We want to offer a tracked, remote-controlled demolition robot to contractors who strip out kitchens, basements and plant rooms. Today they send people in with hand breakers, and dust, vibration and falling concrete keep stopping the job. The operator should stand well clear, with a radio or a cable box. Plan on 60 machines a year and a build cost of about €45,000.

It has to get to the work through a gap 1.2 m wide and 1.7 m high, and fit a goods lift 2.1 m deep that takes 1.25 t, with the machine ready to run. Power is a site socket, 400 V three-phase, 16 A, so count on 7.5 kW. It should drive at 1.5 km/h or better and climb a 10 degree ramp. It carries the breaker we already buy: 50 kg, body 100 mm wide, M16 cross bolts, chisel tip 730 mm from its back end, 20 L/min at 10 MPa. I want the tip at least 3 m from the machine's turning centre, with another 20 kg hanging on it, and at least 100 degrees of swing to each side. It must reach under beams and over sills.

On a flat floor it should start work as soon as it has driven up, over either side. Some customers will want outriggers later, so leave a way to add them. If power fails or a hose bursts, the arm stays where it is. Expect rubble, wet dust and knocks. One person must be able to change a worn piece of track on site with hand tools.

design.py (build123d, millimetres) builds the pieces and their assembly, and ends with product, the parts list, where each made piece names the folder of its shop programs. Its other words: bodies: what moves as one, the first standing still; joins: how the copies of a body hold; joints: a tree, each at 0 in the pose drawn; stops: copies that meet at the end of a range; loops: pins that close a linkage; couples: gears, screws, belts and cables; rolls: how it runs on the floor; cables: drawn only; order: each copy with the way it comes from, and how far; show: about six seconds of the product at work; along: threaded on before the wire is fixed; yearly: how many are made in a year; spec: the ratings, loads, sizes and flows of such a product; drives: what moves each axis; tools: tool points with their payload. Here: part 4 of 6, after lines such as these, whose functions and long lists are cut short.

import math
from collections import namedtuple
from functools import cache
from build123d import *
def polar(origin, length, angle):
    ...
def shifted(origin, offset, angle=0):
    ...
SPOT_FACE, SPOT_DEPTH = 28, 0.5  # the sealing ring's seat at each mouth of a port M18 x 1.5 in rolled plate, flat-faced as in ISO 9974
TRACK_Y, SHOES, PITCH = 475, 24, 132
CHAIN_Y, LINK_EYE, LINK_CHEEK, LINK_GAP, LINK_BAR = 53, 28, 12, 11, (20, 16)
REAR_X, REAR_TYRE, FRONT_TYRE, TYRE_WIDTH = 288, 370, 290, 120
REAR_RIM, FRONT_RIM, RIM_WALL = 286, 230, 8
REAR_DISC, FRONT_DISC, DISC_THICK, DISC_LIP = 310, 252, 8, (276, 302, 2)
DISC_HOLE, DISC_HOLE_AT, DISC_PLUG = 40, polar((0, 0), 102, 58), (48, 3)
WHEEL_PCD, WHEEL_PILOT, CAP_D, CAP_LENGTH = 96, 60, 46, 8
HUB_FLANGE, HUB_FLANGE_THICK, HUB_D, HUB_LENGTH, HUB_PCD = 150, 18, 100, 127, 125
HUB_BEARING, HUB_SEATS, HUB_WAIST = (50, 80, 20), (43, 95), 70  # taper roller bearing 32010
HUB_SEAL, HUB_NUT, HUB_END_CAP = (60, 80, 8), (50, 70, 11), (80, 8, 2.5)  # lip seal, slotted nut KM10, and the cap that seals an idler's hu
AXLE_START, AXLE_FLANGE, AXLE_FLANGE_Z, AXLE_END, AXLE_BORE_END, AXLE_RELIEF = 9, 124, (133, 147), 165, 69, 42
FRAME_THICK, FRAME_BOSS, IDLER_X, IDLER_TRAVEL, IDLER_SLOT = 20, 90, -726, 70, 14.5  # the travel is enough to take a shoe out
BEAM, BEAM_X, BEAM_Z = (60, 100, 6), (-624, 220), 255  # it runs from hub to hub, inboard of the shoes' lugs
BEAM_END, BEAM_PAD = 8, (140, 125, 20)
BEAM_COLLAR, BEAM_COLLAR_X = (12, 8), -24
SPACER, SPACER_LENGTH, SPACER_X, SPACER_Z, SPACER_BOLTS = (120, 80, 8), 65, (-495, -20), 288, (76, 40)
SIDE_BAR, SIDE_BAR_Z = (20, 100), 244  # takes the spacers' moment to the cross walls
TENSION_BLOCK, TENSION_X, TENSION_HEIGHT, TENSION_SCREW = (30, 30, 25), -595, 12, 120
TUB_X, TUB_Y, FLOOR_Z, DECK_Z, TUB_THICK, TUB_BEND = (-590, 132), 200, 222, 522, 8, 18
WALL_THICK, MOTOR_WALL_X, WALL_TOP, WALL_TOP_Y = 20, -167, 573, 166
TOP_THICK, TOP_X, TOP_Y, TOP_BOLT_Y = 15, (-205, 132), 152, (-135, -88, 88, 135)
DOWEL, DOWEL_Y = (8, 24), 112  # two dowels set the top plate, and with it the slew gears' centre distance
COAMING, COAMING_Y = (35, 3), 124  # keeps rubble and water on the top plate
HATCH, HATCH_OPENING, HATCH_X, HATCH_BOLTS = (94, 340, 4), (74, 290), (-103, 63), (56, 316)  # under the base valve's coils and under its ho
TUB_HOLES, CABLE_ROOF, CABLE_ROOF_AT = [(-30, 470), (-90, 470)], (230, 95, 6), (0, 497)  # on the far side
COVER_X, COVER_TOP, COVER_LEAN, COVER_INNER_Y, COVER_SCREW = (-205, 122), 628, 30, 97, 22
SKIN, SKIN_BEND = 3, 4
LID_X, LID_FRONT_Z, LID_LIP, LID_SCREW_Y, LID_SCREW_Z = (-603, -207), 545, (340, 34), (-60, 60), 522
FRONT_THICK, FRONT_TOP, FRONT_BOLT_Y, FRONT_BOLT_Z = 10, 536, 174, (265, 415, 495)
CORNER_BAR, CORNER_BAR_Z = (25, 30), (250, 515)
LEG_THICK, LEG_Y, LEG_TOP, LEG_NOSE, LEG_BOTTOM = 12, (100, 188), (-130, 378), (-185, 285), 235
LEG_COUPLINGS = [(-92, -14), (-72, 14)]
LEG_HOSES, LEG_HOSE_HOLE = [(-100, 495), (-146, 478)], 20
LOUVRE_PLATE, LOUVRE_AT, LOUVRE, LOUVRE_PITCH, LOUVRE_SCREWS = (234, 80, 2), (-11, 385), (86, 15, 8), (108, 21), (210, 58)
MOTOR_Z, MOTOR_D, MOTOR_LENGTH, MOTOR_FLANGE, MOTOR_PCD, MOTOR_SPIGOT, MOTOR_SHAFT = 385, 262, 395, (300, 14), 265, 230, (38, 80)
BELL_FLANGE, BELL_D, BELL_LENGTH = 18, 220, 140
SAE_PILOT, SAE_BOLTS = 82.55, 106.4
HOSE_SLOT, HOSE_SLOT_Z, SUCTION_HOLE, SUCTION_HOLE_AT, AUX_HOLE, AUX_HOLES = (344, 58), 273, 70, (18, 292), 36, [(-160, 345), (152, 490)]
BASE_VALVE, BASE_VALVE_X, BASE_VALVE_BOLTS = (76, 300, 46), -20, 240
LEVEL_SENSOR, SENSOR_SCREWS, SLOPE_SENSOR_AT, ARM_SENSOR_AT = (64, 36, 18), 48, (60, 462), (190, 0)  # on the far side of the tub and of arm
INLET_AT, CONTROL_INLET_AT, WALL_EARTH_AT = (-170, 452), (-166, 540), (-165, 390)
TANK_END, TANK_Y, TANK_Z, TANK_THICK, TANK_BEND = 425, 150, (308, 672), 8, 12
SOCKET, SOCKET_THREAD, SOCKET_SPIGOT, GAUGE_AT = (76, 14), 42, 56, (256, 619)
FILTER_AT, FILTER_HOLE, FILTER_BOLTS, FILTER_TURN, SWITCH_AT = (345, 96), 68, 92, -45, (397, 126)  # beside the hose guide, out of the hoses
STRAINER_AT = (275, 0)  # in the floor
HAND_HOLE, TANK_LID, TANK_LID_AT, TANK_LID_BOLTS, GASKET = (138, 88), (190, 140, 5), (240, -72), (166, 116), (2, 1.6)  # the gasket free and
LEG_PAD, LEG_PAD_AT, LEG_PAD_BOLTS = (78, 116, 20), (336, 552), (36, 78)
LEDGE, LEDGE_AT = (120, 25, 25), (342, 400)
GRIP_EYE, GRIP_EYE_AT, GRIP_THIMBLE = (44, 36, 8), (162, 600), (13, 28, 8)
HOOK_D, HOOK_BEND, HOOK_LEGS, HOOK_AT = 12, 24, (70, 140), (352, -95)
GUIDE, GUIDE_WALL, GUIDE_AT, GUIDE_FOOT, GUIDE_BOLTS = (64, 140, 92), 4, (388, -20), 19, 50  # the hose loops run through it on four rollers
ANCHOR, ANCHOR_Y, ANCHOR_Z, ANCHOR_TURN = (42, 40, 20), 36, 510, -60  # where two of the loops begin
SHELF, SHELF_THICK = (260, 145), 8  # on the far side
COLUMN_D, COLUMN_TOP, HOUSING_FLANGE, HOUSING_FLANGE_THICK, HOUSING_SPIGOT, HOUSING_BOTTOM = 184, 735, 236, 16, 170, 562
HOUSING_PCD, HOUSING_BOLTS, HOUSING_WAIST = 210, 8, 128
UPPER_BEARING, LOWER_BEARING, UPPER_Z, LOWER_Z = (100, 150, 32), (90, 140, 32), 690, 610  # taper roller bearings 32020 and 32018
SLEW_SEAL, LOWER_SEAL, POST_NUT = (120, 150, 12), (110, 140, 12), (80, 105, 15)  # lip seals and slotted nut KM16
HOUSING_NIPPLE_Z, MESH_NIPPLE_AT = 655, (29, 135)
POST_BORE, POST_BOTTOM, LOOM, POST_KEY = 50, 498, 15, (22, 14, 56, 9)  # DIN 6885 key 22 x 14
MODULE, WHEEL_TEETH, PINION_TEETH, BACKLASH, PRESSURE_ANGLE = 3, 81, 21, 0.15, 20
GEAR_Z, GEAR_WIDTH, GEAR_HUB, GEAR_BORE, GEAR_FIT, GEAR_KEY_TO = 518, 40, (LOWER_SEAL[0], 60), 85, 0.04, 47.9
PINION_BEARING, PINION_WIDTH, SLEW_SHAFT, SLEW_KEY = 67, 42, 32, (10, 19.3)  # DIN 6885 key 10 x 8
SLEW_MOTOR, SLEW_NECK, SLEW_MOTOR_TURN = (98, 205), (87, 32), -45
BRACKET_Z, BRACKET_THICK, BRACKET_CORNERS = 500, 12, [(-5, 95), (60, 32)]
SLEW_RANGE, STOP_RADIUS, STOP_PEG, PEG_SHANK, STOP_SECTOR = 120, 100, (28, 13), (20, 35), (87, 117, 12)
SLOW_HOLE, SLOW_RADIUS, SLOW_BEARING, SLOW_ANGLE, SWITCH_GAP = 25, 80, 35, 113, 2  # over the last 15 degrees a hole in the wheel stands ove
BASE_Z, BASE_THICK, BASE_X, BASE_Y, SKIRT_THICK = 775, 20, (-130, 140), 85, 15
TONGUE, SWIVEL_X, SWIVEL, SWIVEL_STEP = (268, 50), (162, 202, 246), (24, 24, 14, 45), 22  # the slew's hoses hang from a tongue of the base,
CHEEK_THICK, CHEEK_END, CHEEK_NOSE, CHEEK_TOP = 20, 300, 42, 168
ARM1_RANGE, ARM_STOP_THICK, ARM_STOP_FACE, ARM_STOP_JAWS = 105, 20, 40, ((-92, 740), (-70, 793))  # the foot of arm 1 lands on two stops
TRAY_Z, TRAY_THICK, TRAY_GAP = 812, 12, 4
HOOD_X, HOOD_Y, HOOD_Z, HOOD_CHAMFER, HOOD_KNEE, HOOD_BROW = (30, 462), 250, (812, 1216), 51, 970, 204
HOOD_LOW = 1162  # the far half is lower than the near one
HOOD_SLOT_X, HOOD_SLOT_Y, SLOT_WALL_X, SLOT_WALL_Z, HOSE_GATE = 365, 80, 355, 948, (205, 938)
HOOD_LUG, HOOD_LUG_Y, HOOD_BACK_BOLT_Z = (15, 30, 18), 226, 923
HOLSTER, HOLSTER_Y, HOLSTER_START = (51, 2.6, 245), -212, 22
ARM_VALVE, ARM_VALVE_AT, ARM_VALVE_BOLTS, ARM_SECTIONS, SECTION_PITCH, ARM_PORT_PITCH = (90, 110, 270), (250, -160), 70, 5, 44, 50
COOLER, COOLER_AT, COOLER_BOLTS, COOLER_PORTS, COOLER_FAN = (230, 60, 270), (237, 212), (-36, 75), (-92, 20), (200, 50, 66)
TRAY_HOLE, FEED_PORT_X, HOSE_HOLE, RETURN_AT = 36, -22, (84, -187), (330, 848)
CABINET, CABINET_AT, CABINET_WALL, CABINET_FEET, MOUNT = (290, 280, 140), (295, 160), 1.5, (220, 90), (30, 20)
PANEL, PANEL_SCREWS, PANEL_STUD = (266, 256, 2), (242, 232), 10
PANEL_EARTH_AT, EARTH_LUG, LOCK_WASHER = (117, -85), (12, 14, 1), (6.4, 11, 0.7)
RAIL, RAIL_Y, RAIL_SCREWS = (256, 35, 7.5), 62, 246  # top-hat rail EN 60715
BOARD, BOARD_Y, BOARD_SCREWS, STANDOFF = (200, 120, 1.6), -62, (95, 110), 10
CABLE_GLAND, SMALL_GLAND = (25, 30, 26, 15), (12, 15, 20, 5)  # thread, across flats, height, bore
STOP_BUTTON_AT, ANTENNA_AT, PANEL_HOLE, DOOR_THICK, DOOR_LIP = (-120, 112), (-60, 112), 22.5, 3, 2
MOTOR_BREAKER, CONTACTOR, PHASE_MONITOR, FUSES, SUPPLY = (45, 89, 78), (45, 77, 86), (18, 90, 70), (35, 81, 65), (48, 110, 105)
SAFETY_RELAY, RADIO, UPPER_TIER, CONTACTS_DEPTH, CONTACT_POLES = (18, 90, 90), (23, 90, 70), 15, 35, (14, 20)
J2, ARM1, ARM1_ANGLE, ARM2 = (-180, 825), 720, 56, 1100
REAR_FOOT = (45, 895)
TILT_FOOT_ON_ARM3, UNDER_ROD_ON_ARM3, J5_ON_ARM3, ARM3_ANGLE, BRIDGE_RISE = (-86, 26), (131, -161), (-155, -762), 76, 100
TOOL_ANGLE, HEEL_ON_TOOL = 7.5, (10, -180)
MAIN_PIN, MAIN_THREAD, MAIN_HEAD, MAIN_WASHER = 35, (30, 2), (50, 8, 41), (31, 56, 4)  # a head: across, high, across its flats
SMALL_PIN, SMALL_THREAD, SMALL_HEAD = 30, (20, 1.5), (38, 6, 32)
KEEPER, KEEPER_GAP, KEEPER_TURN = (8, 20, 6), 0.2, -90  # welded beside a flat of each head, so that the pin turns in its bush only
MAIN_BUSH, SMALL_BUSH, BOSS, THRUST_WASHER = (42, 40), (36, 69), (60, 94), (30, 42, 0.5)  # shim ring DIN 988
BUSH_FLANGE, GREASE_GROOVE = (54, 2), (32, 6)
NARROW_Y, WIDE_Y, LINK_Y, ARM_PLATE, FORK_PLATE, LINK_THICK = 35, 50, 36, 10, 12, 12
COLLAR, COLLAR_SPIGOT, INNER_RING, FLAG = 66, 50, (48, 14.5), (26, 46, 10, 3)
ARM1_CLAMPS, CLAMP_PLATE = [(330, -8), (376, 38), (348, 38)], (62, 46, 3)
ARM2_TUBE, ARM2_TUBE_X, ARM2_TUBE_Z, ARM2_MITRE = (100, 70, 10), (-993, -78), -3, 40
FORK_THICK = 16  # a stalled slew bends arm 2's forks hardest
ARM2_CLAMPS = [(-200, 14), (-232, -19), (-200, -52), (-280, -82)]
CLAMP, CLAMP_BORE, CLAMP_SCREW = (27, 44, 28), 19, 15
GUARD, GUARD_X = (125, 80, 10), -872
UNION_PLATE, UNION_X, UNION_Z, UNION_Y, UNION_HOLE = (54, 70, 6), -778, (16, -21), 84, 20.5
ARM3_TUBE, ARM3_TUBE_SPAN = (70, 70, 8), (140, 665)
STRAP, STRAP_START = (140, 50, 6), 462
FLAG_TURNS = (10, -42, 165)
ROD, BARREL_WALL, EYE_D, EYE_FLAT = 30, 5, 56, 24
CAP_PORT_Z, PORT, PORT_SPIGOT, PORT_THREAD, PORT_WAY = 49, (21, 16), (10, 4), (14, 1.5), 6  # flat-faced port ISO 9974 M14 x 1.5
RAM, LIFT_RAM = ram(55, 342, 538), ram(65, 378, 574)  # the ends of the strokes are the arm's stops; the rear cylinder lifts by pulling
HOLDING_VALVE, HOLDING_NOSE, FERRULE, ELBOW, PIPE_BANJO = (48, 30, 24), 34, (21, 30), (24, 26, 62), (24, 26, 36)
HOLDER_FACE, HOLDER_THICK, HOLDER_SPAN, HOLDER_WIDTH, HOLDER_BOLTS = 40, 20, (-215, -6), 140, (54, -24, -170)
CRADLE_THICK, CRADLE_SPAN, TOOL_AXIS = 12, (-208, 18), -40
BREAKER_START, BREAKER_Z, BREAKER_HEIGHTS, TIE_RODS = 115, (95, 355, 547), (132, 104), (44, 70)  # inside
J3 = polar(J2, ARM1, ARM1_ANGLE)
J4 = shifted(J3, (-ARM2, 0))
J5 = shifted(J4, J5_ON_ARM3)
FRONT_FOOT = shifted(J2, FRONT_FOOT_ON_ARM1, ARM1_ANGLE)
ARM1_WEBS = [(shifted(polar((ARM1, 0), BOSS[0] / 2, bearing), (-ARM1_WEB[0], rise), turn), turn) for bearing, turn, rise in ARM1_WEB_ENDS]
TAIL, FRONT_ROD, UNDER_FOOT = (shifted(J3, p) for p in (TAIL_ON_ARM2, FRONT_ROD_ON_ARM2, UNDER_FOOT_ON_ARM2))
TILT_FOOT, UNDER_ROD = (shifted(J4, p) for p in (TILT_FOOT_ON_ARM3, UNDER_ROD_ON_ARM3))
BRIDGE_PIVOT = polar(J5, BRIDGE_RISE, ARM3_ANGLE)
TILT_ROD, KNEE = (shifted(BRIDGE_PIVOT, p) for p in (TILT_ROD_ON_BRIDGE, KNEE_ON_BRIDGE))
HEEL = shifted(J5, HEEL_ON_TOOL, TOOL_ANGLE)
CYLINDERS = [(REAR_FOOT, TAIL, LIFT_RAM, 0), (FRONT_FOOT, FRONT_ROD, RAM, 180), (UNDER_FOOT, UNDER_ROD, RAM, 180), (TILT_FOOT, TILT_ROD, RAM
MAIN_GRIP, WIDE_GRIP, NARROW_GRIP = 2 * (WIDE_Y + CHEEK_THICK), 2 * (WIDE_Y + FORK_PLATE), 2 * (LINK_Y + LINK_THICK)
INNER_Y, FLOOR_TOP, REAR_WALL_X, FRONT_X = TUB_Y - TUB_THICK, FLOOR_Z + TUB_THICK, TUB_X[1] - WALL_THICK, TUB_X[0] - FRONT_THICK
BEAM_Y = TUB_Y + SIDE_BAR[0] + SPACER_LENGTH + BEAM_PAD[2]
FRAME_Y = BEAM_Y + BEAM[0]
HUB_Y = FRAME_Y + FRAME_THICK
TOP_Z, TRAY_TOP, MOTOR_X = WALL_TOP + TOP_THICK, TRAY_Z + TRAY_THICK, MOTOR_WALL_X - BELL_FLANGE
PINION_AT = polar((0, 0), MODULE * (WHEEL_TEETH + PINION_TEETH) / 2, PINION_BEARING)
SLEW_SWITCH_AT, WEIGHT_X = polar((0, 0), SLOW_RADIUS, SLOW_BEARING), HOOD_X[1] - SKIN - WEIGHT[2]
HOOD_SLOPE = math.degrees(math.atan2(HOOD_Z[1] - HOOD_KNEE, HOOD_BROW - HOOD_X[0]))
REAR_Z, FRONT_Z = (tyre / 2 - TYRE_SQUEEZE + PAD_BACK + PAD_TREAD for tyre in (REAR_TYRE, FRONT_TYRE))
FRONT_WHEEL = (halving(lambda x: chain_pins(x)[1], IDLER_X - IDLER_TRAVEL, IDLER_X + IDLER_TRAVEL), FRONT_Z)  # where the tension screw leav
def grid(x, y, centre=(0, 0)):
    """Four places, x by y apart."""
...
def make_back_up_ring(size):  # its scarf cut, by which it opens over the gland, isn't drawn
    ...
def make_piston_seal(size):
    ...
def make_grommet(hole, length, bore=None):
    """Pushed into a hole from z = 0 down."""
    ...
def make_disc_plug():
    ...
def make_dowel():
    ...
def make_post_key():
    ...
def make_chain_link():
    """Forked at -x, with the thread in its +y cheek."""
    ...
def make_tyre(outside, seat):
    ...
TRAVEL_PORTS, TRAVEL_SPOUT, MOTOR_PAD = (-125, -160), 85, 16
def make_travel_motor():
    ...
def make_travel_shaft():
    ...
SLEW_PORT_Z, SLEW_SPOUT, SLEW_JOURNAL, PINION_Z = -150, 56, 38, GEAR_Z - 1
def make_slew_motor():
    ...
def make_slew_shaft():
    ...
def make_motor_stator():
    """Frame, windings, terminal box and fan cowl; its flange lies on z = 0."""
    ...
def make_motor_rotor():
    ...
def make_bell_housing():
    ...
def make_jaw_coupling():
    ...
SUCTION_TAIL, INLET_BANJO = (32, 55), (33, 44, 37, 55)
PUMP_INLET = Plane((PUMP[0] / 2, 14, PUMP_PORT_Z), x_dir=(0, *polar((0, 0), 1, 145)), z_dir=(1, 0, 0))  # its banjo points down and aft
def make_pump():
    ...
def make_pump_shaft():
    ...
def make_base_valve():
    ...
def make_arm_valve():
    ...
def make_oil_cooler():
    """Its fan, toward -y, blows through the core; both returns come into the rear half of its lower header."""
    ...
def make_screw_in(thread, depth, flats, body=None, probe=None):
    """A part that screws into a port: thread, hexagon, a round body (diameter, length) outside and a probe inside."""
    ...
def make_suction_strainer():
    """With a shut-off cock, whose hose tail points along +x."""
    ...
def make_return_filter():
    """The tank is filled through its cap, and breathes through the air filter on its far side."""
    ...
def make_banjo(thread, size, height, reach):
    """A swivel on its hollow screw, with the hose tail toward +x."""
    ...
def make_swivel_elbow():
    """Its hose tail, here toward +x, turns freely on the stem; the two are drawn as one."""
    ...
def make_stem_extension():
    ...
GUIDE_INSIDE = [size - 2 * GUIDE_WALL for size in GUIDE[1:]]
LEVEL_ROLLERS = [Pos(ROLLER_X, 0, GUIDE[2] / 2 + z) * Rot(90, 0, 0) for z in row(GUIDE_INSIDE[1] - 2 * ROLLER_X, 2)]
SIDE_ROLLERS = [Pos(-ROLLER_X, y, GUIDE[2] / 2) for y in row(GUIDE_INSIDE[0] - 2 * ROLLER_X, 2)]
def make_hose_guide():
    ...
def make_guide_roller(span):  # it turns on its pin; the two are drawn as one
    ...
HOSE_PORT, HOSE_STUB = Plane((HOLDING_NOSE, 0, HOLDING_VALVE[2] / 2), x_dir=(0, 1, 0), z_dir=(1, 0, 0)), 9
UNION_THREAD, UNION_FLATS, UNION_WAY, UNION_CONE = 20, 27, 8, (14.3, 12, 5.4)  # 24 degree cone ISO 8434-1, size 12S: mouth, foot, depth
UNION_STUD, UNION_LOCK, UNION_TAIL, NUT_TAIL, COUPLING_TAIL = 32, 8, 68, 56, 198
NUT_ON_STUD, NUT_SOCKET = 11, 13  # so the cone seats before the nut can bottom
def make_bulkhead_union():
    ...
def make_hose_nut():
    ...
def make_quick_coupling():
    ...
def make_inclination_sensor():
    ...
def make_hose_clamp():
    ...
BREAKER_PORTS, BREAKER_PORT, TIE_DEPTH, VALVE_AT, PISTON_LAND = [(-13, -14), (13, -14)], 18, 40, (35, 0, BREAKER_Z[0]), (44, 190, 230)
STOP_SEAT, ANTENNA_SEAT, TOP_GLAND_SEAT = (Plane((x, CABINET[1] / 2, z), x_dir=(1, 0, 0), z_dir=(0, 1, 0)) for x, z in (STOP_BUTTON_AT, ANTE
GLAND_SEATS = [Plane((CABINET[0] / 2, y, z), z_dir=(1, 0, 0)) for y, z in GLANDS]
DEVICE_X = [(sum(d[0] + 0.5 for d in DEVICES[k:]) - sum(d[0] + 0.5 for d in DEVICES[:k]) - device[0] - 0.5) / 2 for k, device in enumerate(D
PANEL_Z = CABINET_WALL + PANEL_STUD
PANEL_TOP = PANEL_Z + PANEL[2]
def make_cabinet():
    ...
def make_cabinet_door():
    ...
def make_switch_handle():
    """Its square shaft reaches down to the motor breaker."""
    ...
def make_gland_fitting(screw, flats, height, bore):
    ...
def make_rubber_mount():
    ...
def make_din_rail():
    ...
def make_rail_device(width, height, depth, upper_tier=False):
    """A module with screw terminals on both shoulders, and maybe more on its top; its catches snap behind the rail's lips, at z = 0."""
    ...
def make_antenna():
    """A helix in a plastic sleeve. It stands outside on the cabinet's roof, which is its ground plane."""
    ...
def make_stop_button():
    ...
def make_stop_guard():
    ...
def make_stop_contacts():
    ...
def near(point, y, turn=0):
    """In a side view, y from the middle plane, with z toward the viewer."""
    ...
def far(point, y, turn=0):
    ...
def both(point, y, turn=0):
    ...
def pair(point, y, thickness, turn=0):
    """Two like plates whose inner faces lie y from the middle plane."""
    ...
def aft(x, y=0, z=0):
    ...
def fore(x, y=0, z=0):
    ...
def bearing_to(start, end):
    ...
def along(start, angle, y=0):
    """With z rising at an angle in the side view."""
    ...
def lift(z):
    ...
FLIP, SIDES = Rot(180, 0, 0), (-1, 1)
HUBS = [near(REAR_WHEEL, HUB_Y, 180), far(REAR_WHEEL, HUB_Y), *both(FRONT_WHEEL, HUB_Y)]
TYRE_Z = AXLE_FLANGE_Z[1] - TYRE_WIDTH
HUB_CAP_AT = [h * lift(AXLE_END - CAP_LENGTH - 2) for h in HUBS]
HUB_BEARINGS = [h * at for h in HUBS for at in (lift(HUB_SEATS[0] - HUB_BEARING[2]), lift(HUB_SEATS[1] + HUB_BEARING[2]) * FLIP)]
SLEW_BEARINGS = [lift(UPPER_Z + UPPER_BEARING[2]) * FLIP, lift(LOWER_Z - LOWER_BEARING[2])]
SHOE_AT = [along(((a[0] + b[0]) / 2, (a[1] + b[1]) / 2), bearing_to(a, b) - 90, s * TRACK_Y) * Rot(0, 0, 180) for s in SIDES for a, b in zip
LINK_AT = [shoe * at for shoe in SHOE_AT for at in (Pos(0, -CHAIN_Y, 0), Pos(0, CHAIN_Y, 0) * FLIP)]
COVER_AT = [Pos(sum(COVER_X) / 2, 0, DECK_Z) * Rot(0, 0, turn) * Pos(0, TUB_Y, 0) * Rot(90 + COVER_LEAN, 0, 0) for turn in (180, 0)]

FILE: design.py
COVER_FIXINGS = [c * Pos(x, COVER_SCREW, 0) for c in COVER_AT for x in row(COVER_SCREW_X[1] - COVER_SCREW_X[0], 2)]
LOUVRE_PLACES = both(LOUVRE_AT, TUB_Y)
ROOF_AT = [Pos(FRONT_X, s * (sum(LEG_Y) + LEG_THICK) / 2, LEG_TOP[1]) * FLIP for s in SIDES]
POWER_AT = aft(MOTOR_X, 0, MOTOR_Z)
PUMP_AT = POWER_AT * lift(BELL_LENGTH)
SOCKET_AT = [near(GAUGE_AT, TANK_Y), Pos(*STRAINER_AT, TANK_Z[0]) * Rot(0, 180, 0)]
LID_AT, LEG_PAD_PLACE = Pos(*TANK_LID_AT, TANK_Z[1]), near(LEG_PAD_AT, TANK_Y)
GUIDE_PLACE, GRIP_PLACE = Pos(*GUIDE_AT, TANK_Z[1]), Pos(GRIP_EYE_AT[0], -TANK_Y - GRIP_EYE[1] / 2, GRIP_EYE_AT[1])
STEMS = [[Pos(x, 0, BASE_Z - BASE_THICK + SPOT_DEPTH - k * SWIVEL_STEP) * FLIP for k in range(len(SWIVEL_X) - n)] for n, x in enumerate(SWIVEL_X)]  # extensions, and last the elbow
SWIVEL_AT = [stem[-1] for stem in STEMS]
PIPE_BANJO_AT = [Pos(x, 0, BASE_Z - SPOT_DEPTH) * Rot(0, 0, turn) for x, turn in zip(SWIVEL_X, (-90, 90, 90))]
ANCHOR_AXIS = (TANK_END + ANCHOR[0] - ANCHOR[1] / 2, ANCHOR_Z)
ANCHOR_BANJO_AT = [*both(ANCHOR_AXIS, ANCHOR_Y + ANCHOR[2] - SPOT_DEPTH, -90), far(ANCHOR_AXIS, -ANCHOR_Y - SPOT_DEPTH, 180 - ANCHOR_TURN), near(ANCHOR_AXIS, -ANCHOR_Y - SPOT_DEPTH, ANCHOR_TURN)]
PINION_TURN = PINION_BEARING + 180 + (PINION_BEARING * WHEEL_TEETH / 360 % 1 - 0.5) * 360 / PINION_TEETH
HOLSTER_AT = along(shifted((HOOD_X[0], HOOD_KNEE), (HOLSTER_START, HOLSTER[0] / 2), HOOD_SLOPE), HOOD_SLOPE, HOLSTER_Y)
HOOD_FIXINGS = [face(x, s * HOOD_LUG_Y, z) for face, x, z in zip((fore, aft), HOOD_X, (HOOD_SCREW_Z, HOOD_BACK_BOLT_Z)) for s in SIDES]
SHELF_TOP = TANK_Z[0] + SHELF_THICK
CABINET_PLACE = far((CABINET_AT[0], SHELF_TOP + MOUNT[1] + CABINET[1] / 2), CABINET_AT[1])
STOP_PLACE, ANTENNA_PLACE = CABINET_PLACE * STOP_SEAT.location, CABINET_PLACE * ANTENNA_SEAT.location
HANDLE_AT = CABINET_PLACE * Pos(DEVICE_X[0], RAIL_Y, CABINET[2])
DEVICE_AT = [CABINET_PLACE * Pos(x, RAIL_Y, PANEL_TOP + RAIL[2]) for x in DEVICE_X]
BOARD_AT = CABINET_PLACE * Pos(0, BOARD_Y, PANEL_TOP + STANDOFF)
EARTH_AT = [fore(TUB_X[1] - WALL_THICK, *WALL_EARTH_AT) * Rot(0, 0, 90), CABINET_PLACE * Pos(*PANEL_EARTH_AT, PANEL_TOP) * Rot(0, 0, 90)]
GROMMET_AT = [*[aft(MOTOR_WALL_X + WALL_THICK, *p) for p in AUX_HOLES], Pos(*HOSE_HOLE, TRAY_TOP), *[far(p, TUB_Y) for p in TUB_HOLES]]
ARM1_AT, ARM2_AT, TOOL_AT = near(J2, 0, ARM1_ANGLE), near(J3, 0), near(J5, 0, TOOL_ANGLE)
ARM2_MOUTH_AT = fore(J3[0] + ARM2_TUBE_X[0], 0, J3[1] + ARM2_TUBE_Z) * Rot(0, 0, 90)
SENSOR_AT = [far(SLOPE_SENSOR_AT, TUB_Y), ARM1_AT * Pos(*ARM_SENSOR_AT, -NARROW_Y - ARM_PLATE) * Rot(0, 180, 0)]
ACROSS_TOOL = [TOOL_AT * Pos(s, 0, 0) * Rot(0, 90, 0) for s in (HOLDER_FACE, HOLDER_FACE + HOLDER_THICK)]
BREAKER_AT = TOOL_AT * Pos(BREAKER_START, TOOL_AXIS, 0) * Rot(0, 90, 0)
ELBOW_AT = [BREAKER_AT * Pos(x, y, 0) * FLIP * Rot(0, 0, turn) for (x, y), turn in zip(BREAKER_PORTS, (180, 0))]
CRADLE_Y = WIDE_Y + CRADLE_THICK
BARREL_AT = [along(foot, bearing_to(foot, eye)) * Rot(0, 0, side) for foot, eye, _, side in CYLINDERS]
ROD_AT = [at * lift(math.dist(foot, eye) - size.shut) for at, (foot, eye, size, _) in zip(BARREL_AT, CYLINDERS)]
PORT_AT = [at * port for at, (_, _, size, _) in zip(BARREL_AT, CYLINDERS) for port in port_places(size)]
GLAND_AT = [at * lift(size.gland_z) for at, (_, _, size, _) in zip(BARREL_AT, CYLINDERS)]
HOLDING_AT = [p * lift(PORT[1]) * Rot(0, 0, turn) for p, turn in zip(PORT_AT, (180, 180, 180, 0, 180, 0, 180, 90))]
HOSE_END_AT = [p * HOSE_PORT.location for p in HOLDING_AT]
EYES = [(foot, eye) for foot, eye, *_ in CYLINDERS] + [(eye, foot) for foot, eye, *_ in CYLINDERS] + [(KNEE, HEEL), (HEEL, KNEE)]
EYE_AT = [near(a, -SMALL_BUSH[1] / 2, bearing_to(a, b)) for a, b in EYES]
MAIN_PIN_AT = [near(p, -MAIN_GRIP / 2, KEEPER_TURN) for p in (J2, J3, J4)]
NARROW_PIN_AT = [near(p, -NARROW_GRIP / 2, turn) for p, turn in zip((FRONT_FOOT, TILT_FOOT, UNDER_ROD, BRIDGE_PIVOT, TILT_ROD, KNEE), FLAG_TURNS + (KEEPER_TURN,) * 3)]
WIDE_PIN_AT = [side(p, -WIDE_GRIP / 2, KEEPER_TURN) for side, p in ((far, TAIL), (far, FRONT_ROD), (far, UNDER_FOOT), (near, J5), (far, HEEL))]
TURRET_PIN_AT = near(REAR_FOOT, -MAIN_GRIP / 2, KEEPER_TURN)
SMALL_PINS = [(p, NARROW_GRIP) for p in NARROW_PIN_AT] + [(p, WIDE_GRIP) for p in WIDE_PIN_AT] + [(TURRET_PIN_AT, MAIN_GRIP)]
KEEPER_AT = [p * Pos(head[2] / 2 + KEEPER_GAP, 0) for places, head in (([p for p, _ in SMALL_PINS], SMALL_HEAD), (MAIN_PIN_AT, MAIN_HEAD)) for p in places]
SLEW_NIPPLE_AT = [far((0, HOUSING_NIPPLE_Z), COLUMN_D / 2), Pos(*MESH_NIPPLE_AT, TOP_Z)]
IDLER_NIPPLE_AT = [p * lift(CAP_LENGTH) for p in HUB_CAP_AT[2:]]
SMALL_WASHER, BOLT_WASHER, LARGE_WASHER = (21, 37, 3), (13, 24, 2.5), (17, 30, 3)
UNION_AT = [fore(J3[0] + UNION_X, s * UNION_Y, J3[1] + z) for z in UNION_Z for s in SIDES]
UNION_NUT_AT = [p * lift(UNION_STUD - NUT_ON_STUD) for p in UNION_AT]


def clamp_places(arm, y, clamps, far_side):
    turns = list(zip(clamps, CLAMP_TURNS))
    return [arm * Pos(*p, y) * Rot(0, 0, t) for p, t in turns] + [arm * Pos(*p, -y) * Rot(0, 0, t) * Rot(0, 180, 0) for p, t in turns[:far_side]]


CLAMP_AT = clamp_places(ARM1_AT, NARROW_Y + ARM_PLATE, ARM1_CLAMPS, 2) + clamp_places(ARM2_AT, WIDE_Y + FORK_PLATE, ARM2_CLAMPS, 2)
PLATED_CLAMPS = CLAMP_AT[1:3]


def copies(piece, places):
    return [place * piece for place in places]


if __name__ == "__main__":
    assembly = Compound(children=[
        lift(FLOOR_Z) * make_tub(),  # Tub-1
        *copies(make_side_bar(), pair((0, 0), TUB_Y, SIDE_BAR[0])),  # Side bar
        Pos(CABLE_ROOF_AT[0], TUB_Y, CABLE_ROOF_AT[1]) * make_cable_roof(),  # Cable roof-1
        *copies(make_floor_hatch(), [Pos(x, 0, FLOOR_Z - HATCH[2]) for x in HATCH_X]),  # Floor hatch
        *copies(make_hex_bolt(8, 12), [Pos(*p, FLOOR_Z - HATCH[2]) * FLIP for p in HATCH_HOLES]),  # Hatch bolt
        aft(MOTOR_WALL_X) * make_motor_wall(),  # Motor wall-1
        aft(REAR_WALL_X) * make_rear_wall(),  # Rear wall-1
        *copies(make_corner_bar(), [Plane((TUB_X[0] + (s < 0) * CORNER_BAR[0], s * INNER_Y, CORNER_BAR_Z[0]), x_dir=(0, 0, 1), z_dir=(s, 0, 0)).location for s in SIDES]),  # Corner bar
        lift(BRACKET_Z) * make_slew_bracket(),  # Slew bracket-1
        *copies(make_cover_tab(), [p * lift(SKIN) for p in COVER_FIXINGS]),  # Cover tab
        aft(FRONT_X) * make_front_wall(),  # Front wall-1
        *copies(make_leg_cheek(), [p for y in LEG_Y for p in pair((FRONT_X, 0), y, LEG_THICK)]),  # Leg cheek
        *copies(make_leg_roof(), ROOF_AT),  # Leg roof
        *copies(make_hex_bolt(10, 30), [fore(FRONT_X, *p) for p in FRONT_HOLES]),  # Front bolt
        *copies(make_screw_in(14, 6, 19, (18, 22)), [ROOF_AT[0] * Pos(*p) * FLIP for p in LEG_COUPLINGS]),  # Leg coupling
        *copies(make_screw_in(14, 6, 19), [*[ROOF_AT[1] * Pos(*p) * FLIP for p in LEG_COUPLINGS], Pos(TANK_START + TANK_INNER[0] / 2, TANK_INNER[1] / 2, TANK_Z[0]) * FLIP]),  # Plug
        lift(WALL_TOP) * make_top_plate(),  # Top plate-1
        lift(WALL_TOP - STOP_SECTOR[2]) * make_stop_sector(),  # Stop sector-1
        *copies(make_coaming(), [Pos(TOP_X[0], s * COAMING_Y, TOP_Z + COAMING[0] / 2) * Rot(s * 90, 0, 0) for s in SIDES]),  # Coaming
        *copies(make_dowel(), [Pos(*p, WALL_TOP - DOWEL[1] / 2) for p in DOWEL_HOLES]),  # Dowel
        *copies(make_grommet(AUX_HOLE, WALL_THICK), GROMMET_AT),  # Grommet
        *copies(make_grommet(LEG_HOSE_HOLE, FRONT_THICK), [fore(FRONT_X, *p) for p in LEG_HOSES]),  # Small grommet
        *copies(make_cap_screw(10, 35), [Pos(*p, TOP_Z) for p in TOP_HOLES]),  # Top plate screw
        *copies(make_side_cover(), COVER_AT),  # Side cover
        Pos(LID_X[1], 0, COVER_TOP) * Rot(0, 180 - LID_SLOPE, 0) * make_deck_lid(),  # Deck lid-1
        *copies(make_louvre_plate(), LOUVRE_PLACES),  # Louvre plate
        *copies(make_button_screw(10), [*[p * FLIP for p in COVER_FIXINGS], *[fore(LID_X[0], y, LID_SCREW_Z) for y in LID_SCREW_Y], *[p * Pos(*q, LOUVRE_PLATE[2]) for p in LOUVRE_PLACES for q in grid(*LOUVRE_SCREWS)]]),  # Cover screw
        POWER_AT * make_motor_stator(),  # Motor stator-1
        POWER_AT * make_motor_rotor(),  # Motor rotor-1
        POWER_AT * make_bell_housing(),  # Bell housing-1
        POWER_AT * make_jaw_coupling(),  # Jaw coupling-1
        PUMP_AT * make_pump(),  # Pump-1
        PUMP_AT * make_pump_shaft(),  # Pump shaft-1
        *copies(make_cap_screw(10, 25), [PUMP_AT * Pos(*p, 12) for p in circle_of(SAE_BOLTS, 2, 0)]),  # Pump screw
        PUMP_AT * PUMP_INLET.location * make_banjo(*INLET_BANJO),  # Inlet banjo-1
        *copies(make_hex_bolt(12, 65), [POWER_AT * Pos(*p, BELL_FLANGE + WALL_THICK) for p in circle_of(MOTOR_PCD)]),  # Motor bolt
        *copies(make_nut(12), [*[POWER_AT * Pos(*p, -MOTOR_FLANGE[1]) * FLIP for p in circle_of(MOTOR_PCD)], *[Pos(*p, BRACKET_Z - MOTOR_PAD) * FLIP * Rot(0, 0, 30 - SLEW_MOTOR_TURN) for p in SLEW_MOTOR_HOLES]]),  # Motor nut
        Pos(BASE_VALVE_X, 0, FLOOR_TOP) * make_base_valve(),  # Base valve-1
        *copies(make_hex_bolt(10, 25), [*[Pos(BASE_VALVE_X, y, FLOOR_Z) * FLIP for y in row(BASE_VALVE_BOLTS, 2)], *[Pos(*p, TRAY_Z) * FLIP for p in ARM_VALVE_HOLES]]),  # Valve bolt
        aft(TUB_X[1], *INLET_AT) * make_screw_in(24, 18, 30, (26, 92)),  # Mains inlet-1
        aft(TUB_X[1], *CONTROL_INLET_AT) * make_screw_in(16, 12, 19, (16, 22)),  # Control inlet-1
        fore(TANK_END, 0, TANK_Z[0]) * make_tank_near(),  # Tank near-1
        fore(TANK_END, 0, TANK_Z[0]) * make_tank_far(),  # Tank far-1
        aft(TUB_X[1]) * make_tank_front(),  # Tank front-1
        Pos(TANK_START, 0, TANK_Z[0]) * make_tank_floor(),  # Tank floor-1
        lift(TANK_Z[1] - TANK_THICK) * make_tank_top(),  # Tank top-1
        LID_AT * lift((GASKET[1] - GASKET[0]) / 2) * make_lid_gasket(),  # Lid gasket-1
        LID_AT * lift(GASKET[1]) * make_tank_lid(),  # Tank lid-1

        *copies(make_hex_bolt(6, 16), [LID_AT * Pos(*p, GASKET[1] + TANK_LID[2]) for p in TANK_LID_HOLES]),  # Lid bolt
        *copies(make_tank_socket(), SOCKET_AT),  # Tank socket
        LEG_PAD_PLACE * make_leg_pad(),  # Leg pad-1
        *copies(make_hex_bolt(16, 20), [LEG_PAD_PLACE * Pos(*p, LEG_PAD[2] + LARGE_WASHER[2]) for p in grid(*LEG_PAD_BOLTS)]),  # Leg pad bolt
        *copies(make_washer(*LARGE_WASHER), [LEG_PAD_PLACE * Pos(*p, LEG_PAD[2]) for p in grid(*LEG_PAD_BOLTS)]),  # Leg pad washer
        near(LEDGE_AT, TANK_Y) * make_ledge(),  # Ledge-1
        Pos(CABINET_AT[0], TANK_Y, TANK_Z[0]) * make_shelf(),  # Shelf-1
        GUIDE_PLACE * make_hose_guide(),  # Hose guide-1
        *copies(make_guide_roller(GUIDE_INSIDE[0]), [GUIDE_PLACE * p for p in LEVEL_ROLLERS]),  # Level roller
        *copies(make_guide_roller(GUIDE_INSIDE[1]), [GUIDE_PLACE * p for p in SIDE_ROLLERS]),  # Side roller
        *copies(make_hex_bolt(8, 12), [GUIDE_PLACE * Pos(*p, GUIDE_WALL) for p in GUIDE_HOLES]),  # Guide bolt
        *copies(make_hose_anchor(), [near((TANK_END, ANCHOR_Z), -s * (ANCHOR_Y + ANCHOR[2] / 2)) for s in SIDES]),  # Hose anchor
        *copies(make_banjo(BREAKER_PORT, *ELBOW), ANCHOR_BANJO_AT),  # Anchor banjo
        Pos(GRIP_EYE_AT[0], -TANK_Y, GRIP_EYE_AT[1]) * Rot(0, 0, 180) * make_grip_eye(),  # Grip eye-1
        GRIP_PLACE * lift(GRIP_EYE[2]) * make_washer(*GRIP_THIMBLE),  # Grip thimble-1
        GRIP_PLACE * lift(GRIP_EYE[2] + GRIP_THIMBLE[2]) * make_hex_bolt(12, 35),  # Grip bolt-1
        GRIP_PLACE * FLIP * make_nut(12),  # Grip nut-1
        Pos(*HOOK_AT, TANK_Z[1] + HOOK_D / 2) * make_cable_hook(),  # Cable hook-1
        *copies(make_hex_bolt(12, 25), [aft(TANK_START, *p) for p in TANK_HOLES]),  # Tank bolt
        SOCKET_AT[0] * lift(SOCKET[1]) * make_screw_in(SOCKET_THREAD, 14, 46),  # Sight glass-1
        SOCKET_AT[1] * lift(SOCKET[1]) * make_suction_strainer(),  # Suction strainer-1
        Pos(*SWITCH_AT, TANK_Z[1]) * make_screw_in(20, 8, 27, (24, 22), (16, 160)),  # Oil switch-1
        Pos(*FILTER_AT, TANK_Z[1]) * make_return_filter(),  # Return filter-1
        *copies(make_cap_screw(8, 16), [Pos(*FILTER_AT, TANK_Z[1] + 8) * Pos(*p) for p in FILTER_HOLES]),  # Filter screw
        *copies(make_frame_spacer(), [p for x in SPACER_X for p in both((x, SPACER_Z), TUB_Y + SIDE_BAR[0])]),  # Frame spacer
        *copies(make_track_plate(), pair((0, 0), FRAME_Y, FRAME_THICK)),  # Track plate
        *copies(make_idler_plate(), pair((0, 0), FRAME_Y, FRAME_THICK)),  # Idler plate
        *copies(make_track_beam(), [aft(BEAM_X[0], s * (BEAM_Y + BEAM[0] / 2), BEAM_Z) for s in SIDES]),  # Track beam
        *copies(make_beam_end(), [*[face(x, s * (BEAM_Y + BEAM[0] / 2), BEAM_Z) for face, x in zip((fore, aft), BEAM_X) for s in SIDES], ARM2_MOUTH_AT]),  # Beam end
        *copies(make_beam_pad(), [p for x in SPACER_X for p in both((x, BEAM_Z - BEAM[1] / 2), BEAM_Y - BEAM_PAD[2])]),  # Beam pad
        *copies(make_beam_collar(), [Plane((BEAM_COLLAR_X + (s > 0) * BEAM_COLLAR[1], s * BEAM_Y, BEAM_Z), x_dir=(0, 0, 1), z_dir=(-s, 0, 0)).location for s in SIDES]),  # Beam collar
        *copies(make_tension_block(), both((TENSION_X, FRONT_Z), HUB_Y)),  # Tension block
        *copies(make_hex_bolt(16, 110), [side(p, -INNER_Y) for side in (far, near) for p in SPACER_HOLES]),  # Frame bolt
        *copies(make_hex_bolt(12, TENSION_SCREW), [aft(FRONT_WHEEL[0] + HUB_FLANGE / 2 + TENSION_SCREW, s * (HUB_Y + TENSION_HEIGHT), FRONT_Z) for s in SIDES]),  # Tension screw
        *copies(make_nut(12), [aft(TENSION_X + TENSION_BLOCK[0] / 2, s * (HUB_Y + TENSION_HEIGHT), FRONT_Z) for s in SIDES]),  # Tension nut
        *copies(make_hub_housing(), HUBS),  # Hub housing
        *copies(make_bearing_cone(*HUB_BEARING), HUB_BEARINGS),  # Hub bearing cone
        *copies(make_bearing_cup(*HUB_BEARING), HUB_BEARINGS),  # Hub bearing cup
        *copies(make_lip_seal(*HUB_SEAL), [h * lift(HUB_LENGTH - HUB_SEAL[2] - 1) for h in HUBS]),  # Hub seal
        *copies(make_axle(), HUBS),  # Axle
        *copies(make_slotted_nut(*HUB_NUT), [h * lift(HUB_SEATS[0] - HUB_BEARING[2] - HUB_NUT[2]) for h in HUBS]),  # Axle nut
        *copies(make_hub_cap(), HUB_CAP_AT[:2]),  # Hub cap
        *copies(make_idler_cap(), HUB_CAP_AT[2:]),  # Idler cap
        *copies(make_hub_end_cap(), HUBS[2:]),  # Hub end cap
        *copies(make_travel_motor(), HUBS[:2]),  # Travel motor
        *copies(make_travel_shaft(), HUBS[:2]),  # Travel shaft
        *copies(make_cap_screw(12, 50), [h * Pos(*p, -FRAME_THICK - MOTOR_PAD) * FLIP for h in HUBS[:2] for p in circle_of(HUB_PCD)]),  # Travel motor bolt
        *copies(make_hex_bolt(12, 40), [h * Pos(*p, -FRAME_THICK - BOLT_WASHER[2]) * FLIP for h in HUBS[2:] for p in circle_of(HUB_PCD)]),  # Idler bolt
        *copies(make_washer(*BOLT_WASHER), [h * Pos(*p, -FRAME_THICK) * FLIP for h in HUBS[2:] for p in circle_of(HUB_PCD)]),  # Idler washer
        *copies(make_rear_rim(), [h * lift(TYRE_Z) for h in HUBS[:2]]),  # Rear rim
        *copies(make_front_rim(), [h * lift(TYRE_Z) for h in HUBS[2:]]),  # Front rim
        *copies(make_rear_disc(), [h * lift(AXLE_FLANGE_Z[1]) for h in HUBS[:2]]),  # Rear disc
        *copies(make_disc_lip(), [h * lift(AXLE_FLANGE_Z[1] + DISC_THICK) for h in HUBS[:2]]),  # Disc lip
        *copies(make_disc_plug(), [h * Pos(*DISC_HOLE_AT, AXLE_FLANGE_Z[1] + DISC_THICK) for h in HUBS[:2]]),  # Disc plug
        *copies(make_front_disc(), [h * lift(AXLE_FLANGE_Z[1]) for h in HUBS[2:]]),  # Front disc
        *copies(make_tyre(REAR_TYRE, REAR_RIM), [h * lift(TYRE_Z) for h in HUBS[:2]]),  # Rear tyre
        *copies(make_tyre(FRONT_TYRE, FRONT_RIM), [h * lift(TYRE_Z) for h in HUBS[2:]]),  # Front tyre
        *copies(make_hex_bolt(12, 20), [h * Pos(*p, AXLE_FLANGE_Z[1] + DISC_THICK) for h in HUBS for p in circle_of(WHEEL_PCD)]),  # Wheel bolt
        *copies(make_track_pad(), SHOE_AT),  # Track pad
        *copies(make_pad_core(), [shoe * Plane.YZ.location for shoe in SHOE_AT]),  # Pad core
        *copies(make_chain_link(), LINK_AT),  # Chain link
        *copies(make_hex_bolt(12, 2 * LINK_CHEEK + LINK_GAP), [p * Pos(-PITCH / 2, -LINK_GAP / 2 - LINK_CHEEK, 0) * Rot(90, 0, 0) for p in LINK_AT]),  # Chain bolt
        lift(TOP_Z) * make_slew_housing(),  # Slew housing-1
        *copies(make_cap_screw(12, 30), [Pos(*p, TOP_Z + HOUSING_FLANGE_THICK) for p in circle_of(HOUSING_PCD, HOUSING_BOLTS, 180 / HOUSING_BOLTS)]),  # Housing screw
        Pos(-STOP_RADIUS, 0, GEAR_Z + GEAR_WIDTH) * make_stop_peg(),  # Stop peg-1
        SLEW_BEARINGS[0] * make_bearing_cone(*UPPER_BEARING),  # Upper slew cone-1
        SLEW_BEARINGS[0] * make_bearing_cup(*UPPER_BEARING),  # Upper slew cup-1
        SLEW_BEARINGS[1] * make_bearing_cone(*LOWER_BEARING),  # Lower slew cone-1
        SLEW_BEARINGS[1] * make_bearing_cup(*LOWER_BEARING),  # Lower slew cup-1
        lift(COLUMN_TOP - SLEW_SEAL[2]) * make_lip_seal(*SLEW_SEAL),  # Slew seal-1
        lift(HOUSING_BOTTOM + 1) * make_lip_seal(*LOWER_SEAL),  # Lower slew seal-1
        lift(POST_BOTTOM) * make_king_post(),  # King post-1
        lift(RING_Z) * make_setting_ring(),  # Setting ring-1
        lift(BASE_Z) * make_grommet(POST_BORE, 20, LOOM),  # Post grommet-1
        lift(POST_BOTTOM) * FLIP * make_grommet(POST_BORE, 20),  # Post liner-1
        *copies(make_post_key(), [Rot(0, 0, turn) * aft(GEAR_BORE / 2 - POST_KEY[3], 0, KEY_Z) for turn in (0, 180)]),  # Post key
        lift(GEAR_Z) * make_slew_wheel(),  # Slew wheel-1
        lift(GEAR_Z - POST_NUT[2]) * make_slotted_nut(*POST_NUT),  # Post nut-1
        Pos(*PINION_AT, BRACKET_Z) * Rot(0, 0, SLEW_MOTOR_TURN) * make_slew_motor(),  # Slew motor-1
        Pos(*PINION_AT, BRACKET_Z) * Rot(0, 0, PINION_TURN) * make_slew_shaft(),  # Slew shaft-1
        Pos(*PINION_AT, PINION_Z) * Rot(0, 0, PINION_TURN) * make_slew_pinion(),  # Slew pinion-1
        Pos(*PINION_AT, PINION_Z + PINION_WIDTH) * make_washer(9, 40, 4),  # Pinion washer-1
        Pos(*PINION_AT, PINION_Z + PINION_WIDTH + 4) * make_hex_bolt(8, 20),  # Pinion bolt-1
        *copies(make_hex_bolt(12, 45), [Pos(*p, BRACKET_Z + BRACKET_THICK) for p in SLEW_MOTOR_HOLES]),  # Slew motor bolt
        Pos(*SLEW_SWITCH_AT, BRACKET_Z) * FLIP * make_screw_in(12, GEAR_Z - SWITCH_GAP - BRACKET_Z, 17, (12, 24)),  # Slew switch-1
        lift(BASE_Z - BASE_THICK) * make_turret_base(),  # Turret base-1
        *copies(make_stem_extension(), [p for stem in STEMS for p in stem[:-1]]),  # Stem extension
        *copies(make_swivel_elbow(), SWIVEL_AT),  # Swivel elbow
        *copies(make_banjo(BREAKER_PORT, *PIPE_BANJO), PIPE_BANJO_AT),  # Pipe banjo
        lift(BASE_Z - BASE_THICK - SKIRT_THICK) * make_column_skirt(),  # Column skirt-1
        *copies(make_turret_cheek(), pair((0, BASE_Z), WIDE_Y, CHEEK_THICK)),  # Turret cheek
        *copies(make_arm_stop(), pair((0, 0), WIDE_Y - ARM_STOP_THICK, ARM_STOP_THICK)),  # Arm stop
        lift(TRAY_Z) * make_tray(),  # Tray-1
        aft(WEIGHT_X, 0, TRAY_TOP) * make_counterweight(),  # Counterweight-1
        *copies(make_hex_bolt(16, 40), [Pos(*p, TRAY_Z) * FLIP for p in WEIGHT_HOLES]),  # Weight bolt
        *copies(make_hood_lug(), [p * lift(-SKIN - HOOD_LUG[0]) for p in HOOD_FIXINGS[:2]]),  # Hood lug
        lift(HOOD_Z[1]) * FLIP * make_hood_near(),  # Hood near-1
        lift(HOOD_LOW) * FLIP * make_hood_far(),  # Hood far-1
        aft(HOOD_X[1] - SKIN) * make_hood_back(),  # Hood back-1
        aft(HOOD_X[0]) * make_hood_front_near(),  # Hood front near-1
        aft(HOOD_X[0]) * make_hood_front_far(),  # Hood front far-1
        near((0, 0), HOOD_SLOT_Y) * make_slot_wall_near(),  # Slot wall near-1
        near((0, 0), -HOOD_SLOT_Y - SKIN) * make_slot_wall_far(),  # Slot wall far-1
        HOLSTER_AT * make_holster(),  # Holster-1
        HOLSTER_AT * make_holster_end(),  # Holster end-1
        *copies(make_hex_bolt(8, 16), HOOD_FIXINGS),  # Hood bolt
        Pos(*ARM_VALVE_AT, TRAY_TOP) * make_arm_valve(),  # Arm valve-1
        aft(ARM_VALVE_AT[0] + ARM_VALVE[0] / 2, ARM_VALVE_AT[1], TRAY_TOP + 24) * make_screw_in(14, 10, 19, (20, 36)),  # Pressure sensor-1
        Pos(*COOLER_AT, TRAY_TOP) * make_oil_cooler(),  # Oil cooler-1
        *copies(make_hex_bolt(8, 25), [Pos(*p, TRAY_Z) * FLIP for p in COOLER_HOLES]),  # Tray bolt
        *copies(make_rubber_mount(), [Pos(*p, SHELF_TOP) for p in MOUNT_HOLES]),  # Rubber mount
        *copies(make_nut(8, 8), [Pos(*p, SHELF_TOP + MOUNT[1] + CABINET_WALL) for p in MOUNT_HOLES]),  # Mount nut
        CABINET_PLACE * make_cabinet(),  # Cabinet-1
        CABINET_PLACE * lift(CABINET[2]) * make_cabinet_door(),  # Cabinet door-1
        HANDLE_AT * lift(DOOR_THICK) * make_switch_handle(),  # Switch handle-1
        HANDLE_AT * lift(-DOOR_LIP) * FLIP * make_nut(22),  # Handle nut-1
        STOP_PLACE * make_stop_guard(),  # Stop guard-1
        STOP_PLACE * lift(2) * make_stop_button(),  # Stop button-1
        STOP_PLACE * lift(-CABINET_WALL) * make_stop_contacts(),  # Stop contacts-1
        ANTENNA_PLACE * make_antenna(),  # Antenna-1
        ANTENNA_PLACE * lift(-CABINET_WALL) * FLIP * make_nut(10, 5),  # Antenna nut-1
        *copies(make_gland_fitting(*CABLE_GLAND), [CABINET_PLACE * p.location for p in GLAND_SEATS]),  # Cable gland
        *copies(make_nut(25), [CABINET_PLACE * p.location * lift(-CABINET_WALL) * FLIP for p in GLAND_SEATS]),  # Gland nut
        CABINET_PLACE * TOP_GLAND_SEAT.location * make_gland_fitting(*SMALL_GLAND),  # Small cable gland-1
        CABINET_PLACE * TOP_GLAND_SEAT.location * lift(-CABINET_WALL) * FLIP * make_nut(12, 5),  # Small gland nut-1
        CABINET_PLACE * lift(PANEL_Z) * make_mounting_panel(),  # Mounting panel-1
        *copies(make_cap_screw(6, 10), [CABINET_PLACE * Pos(*p, PANEL_TOP) for p in grid(*PANEL_SCREWS)]),  # Panel screw
        CABINET_PLACE * Pos(0, RAIL_Y, PANEL_TOP) * make_din_rail(),  # Rail-1
        *copies(make_cap_screw(4, 8), [CABINET_PLACE * Pos(x, RAIL_Y, PANEL_TOP + 1) for x in row(RAIL_SCREWS, 2)]),  # Rail screw
        *copies(make_nut(4), [CABINET_PLACE * Pos(x, RAIL_Y, PANEL_Z) * FLIP for x in row(RAIL_SCREWS, 2)]),  # Rail nut
        DEVICE_AT[0] * make_rail_device(*MOTOR_BREAKER),  # Motor breaker-1
        DEVICE_AT[1] * make_rail_device(*CONTACTOR, upper_tier=True),  # Contactor-1
        DEVICE_AT[2] * make_rail_device(*PHASE_MONITOR),  # Phase monitor-1
        DEVICE_AT[3] * make_rail_device(*FUSES),  # Fuse holder-1
        DEVICE_AT[4] * make_rail_device(*SUPPLY),  # Power supply-1
        DEVICE_AT[5] * make_rail_device(*SAFETY_RELAY, upper_tier=True),  # Safety relay-1
        DEVICE_AT[6] * make_rail_device(*RADIO, upper_tier=True),  # Radio receiver-1
        *copies(make_washer(3, 4.2, STANDOFF + PANEL[2]), [BOARD_AT * Pos(*p, -STANDOFF - PANEL[2]) for p in BOARD_HOLES]),  # Standoff
        BOARD_AT * make_driver_board(),  # Driver board-1
        *copies(make_cap_screw(3, 8), [BOARD_AT * Pos(*p, BOARD[2]) for p in BOARD_HOLES]),  # Board screw
        *copies(make_washer(*LOCK_WASHER), EARTH_AT),  # Earth washer
        *copies(make_earth_lug(), [p * lift(LOCK_WASHER[2]) for p in EARTH_AT]),  # Earth lug
        *copies(make_cap_screw(6, 10), [p * lift(LOCK_WASHER[2] + EARTH_LUG[2]) for p in EARTH_AT]),  # Earth screw
        EARTH_AT[1] * lift(-PANEL[2]) * FLIP * make_nut(6),  # Earth nut-1
        *copies(make_arm_one_side(), pair(J2, NARROW_Y, ARM_PLATE, ARM1_ANGLE)),  # Arm one side
        *copies(make_arm_one_web(), [ARM1_AT * Pos(*p) * Rot(0, 0, turn) * Rot(-90, 0, 0) for p, turn in ARM1_WEBS]),  # Arm one web
        *copies(make_inclination_sensor(), SENSOR_AT),  # Inclination sensor
        *copies(make_cap_screw(6, 25), [place * Pos(*p, LEVEL_SENSOR[2]) for place in SENSOR_AT for p in SENSOR_HOLES]),  # Sensor screw
        *copies(make_main_boss(), [near(p, -BOSS[1] / 2) for p in (J2, J3, J4)]),  # Main boss
        *copies(make_main_bush(), [at for p in (J2, J3, J4) for at in both(p, BOSS[1] / 2 + BUSH_FLANGE[1] - MAIN_BUSH[1])]),  # Main bush

        *copies(make_pin_flag(), [at for p, turn in zip((FRONT_FOOT, TILT_FOOT, UNDER_ROD), FLAG_TURNS) for at in pair(p, NARROW_Y + ARM_PLATE, FLAG[3], turn)]),  # Pin flag
        Pos(J3[0] + ARM2_TUBE_X[0], 0, J3[1] + ARM2_TUBE_Z) * make_arm_two_tube(),  # Arm two tube-1
        *copies(make_arm_two_side(), pair(J3, WIDE_Y, FORK_PLATE)),  # Arm two side
        *copies(make_arm_two_fork(), pair(J4, WIDE_Y, FORK_THICK)),  # Arm two fork
        *copies(make_collar(), both(J3, WIDE_Y + FORK_PLATE)),  # Collar
        *copies(make_fork_collar(), both(J4, WIDE_Y + FORK_THICK)),  # Fork collar
        *copies(make_inner_ring(), [at for p in (TAIL, FRONT_ROD, UNDER_FOOT, J5, HEEL, REAR_FOOT) for at in both(p, WIDE_Y - INNER_RING[1])]),  # Inner ring
        Pos(J3[0] + GUARD_X, 0, J3[1] + ARM2_TUBE_Z + ARM2_TUBE[1] / 2) * make_guard_pad(),  # Guard pad-1
        *copies(make_union_plate(), [face(J3[0] + UNION_X - (s > 0) * UNION_PLATE[2], s * WIDE_Y, J3[1] + sum(UNION_Z) / 2) for face, s in zip((fore, aft), SIDES)]),  # Union plate
        *copies(make_bulkhead_union(), UNION_AT),  # Bulkhead union
        *copies(make_nut(UNION_THREAD, UNION_LOCK, UNION_FLATS), [p * lift(UNION_PLATE[2]) for p in UNION_AT]),  # Union lock nut
        *copies(make_hose_nut(), UNION_NUT_AT[:2]),  # Hose nut
        *copies(make_quick_coupling(), UNION_NUT_AT[2:]),  # Quick coupling
        *copies(make_hose_clamp(), CLAMP_AT),  # Hose clamp
        *copies(make_cap_screw(6, 35), [p * Pos(0, -CLAMP_SCREW, CLAMP[2]) for p in CLAMP_AT[:1] + CLAMP_AT[3:]]),  # Clamp screw
        PLATED_CLAMPS[0] * Pos(-math.dist(*ARM1_CLAMPS[1:]) / 2, 0, CLAMP[2]) * make_clamp_plate(),  # Clamp plate-1
        *copies(make_hex_bolt(6, 40), [p * Pos(0, -CLAMP_SCREW, CLAMP[2] + CLAMP_PLATE[2]) for p in PLATED_CLAMPS]),  # Plate bolt
        along(polar(J5, ARM3_TUBE_SPAN[0], ARM3_ANGLE), ARM3_ANGLE) * make_arm_three_tube(),  # Arm three tube-1
        along(shifted(J5, (STRAP_START + STRAP[0] / 2, -ARM3_TUBE[0] / 2), ARM3_ANGLE), ARM3_ANGLE - 90) * make_arm_three_strap(),  # Arm three strap-1
        *copies(make_head_plate(), pair(J4, NARROW_Y, ARM_PLATE)),  # Head plate
        near(J5, -NARROW_Y, ARM3_ANGLE) * make_arm_tip(),  # Arm tip-1
        *copies(make_bridge_link(), pair(BRIDGE_PIVOT, LINK_Y, LINK_THICK)),  # Bridge link
        *copies(make_washer(*THRUST_WASHER), both(BRIDGE_PIVOT, LINK_Y - THRUST_WASHER[2])),  # Thrust washer
        along(polar(KNEE, EYE_FLAT, bearing_to(KNEE, HEEL)), bearing_to(KNEE, HEEL)) * make_coupler_bar(),  # Coupler bar-1
        *copies(make_eye(), EYE_AT),  # Eye
        *copies(make_small_bush(), [*EYE_AT, *[near(p, -SMALL_BUSH[1] / 2) for p in (J5, BRIDGE_PIVOT)]]),  # Small bush
        BARREL_AT[0] * make_lift_cap(),  # Lift cap-1
        BARREL_AT[0] * make_lift_barrel(),  # Lift barrel-1
        BARREL_AT[0] * make_lift_gland(),  # Lift gland-1
        GLAND_AT[0] * lift(O_RING_Z) * make_o_ring(LIFT_RAM),  # Lift O-ring-1
        GLAND_AT[0] * lift(BACK_UP_Z) * make_back_up_ring(LIFT_RAM),  # Lift back-up ring-1
        ROD_AT[0] * make_lift_rod(),  # Lift rod-1
        ROD_AT[0] * make_lift_piston(),  # Lift piston-1
        ROD_AT[0] * lift(PISTON_SEAL_Z + 0.2) * make_piston_seal(LIFT_RAM),  # Lift piston seal-1
        *copies(make_cylinder_cap(), BARREL_AT[1:]),  # Cylinder cap
        *copies(make_barrel(), BARREL_AT[1:]),  # Barrel
        *copies(make_gland(), BARREL_AT[1:]),  # Gland
        *copies(make_o_ring(RAM), [g * lift(O_RING_Z) for g in GLAND_AT[1:]]),  # Gland O-ring
        *copies(make_back_up_ring(RAM), [g * lift(BACK_UP_Z) for g in GLAND_AT[1:]]),  # Back-up ring
        *copies(make_rod(), ROD_AT[1:]),  # Rod
        *copies(make_piston(), ROD_AT[1:]),  # Piston
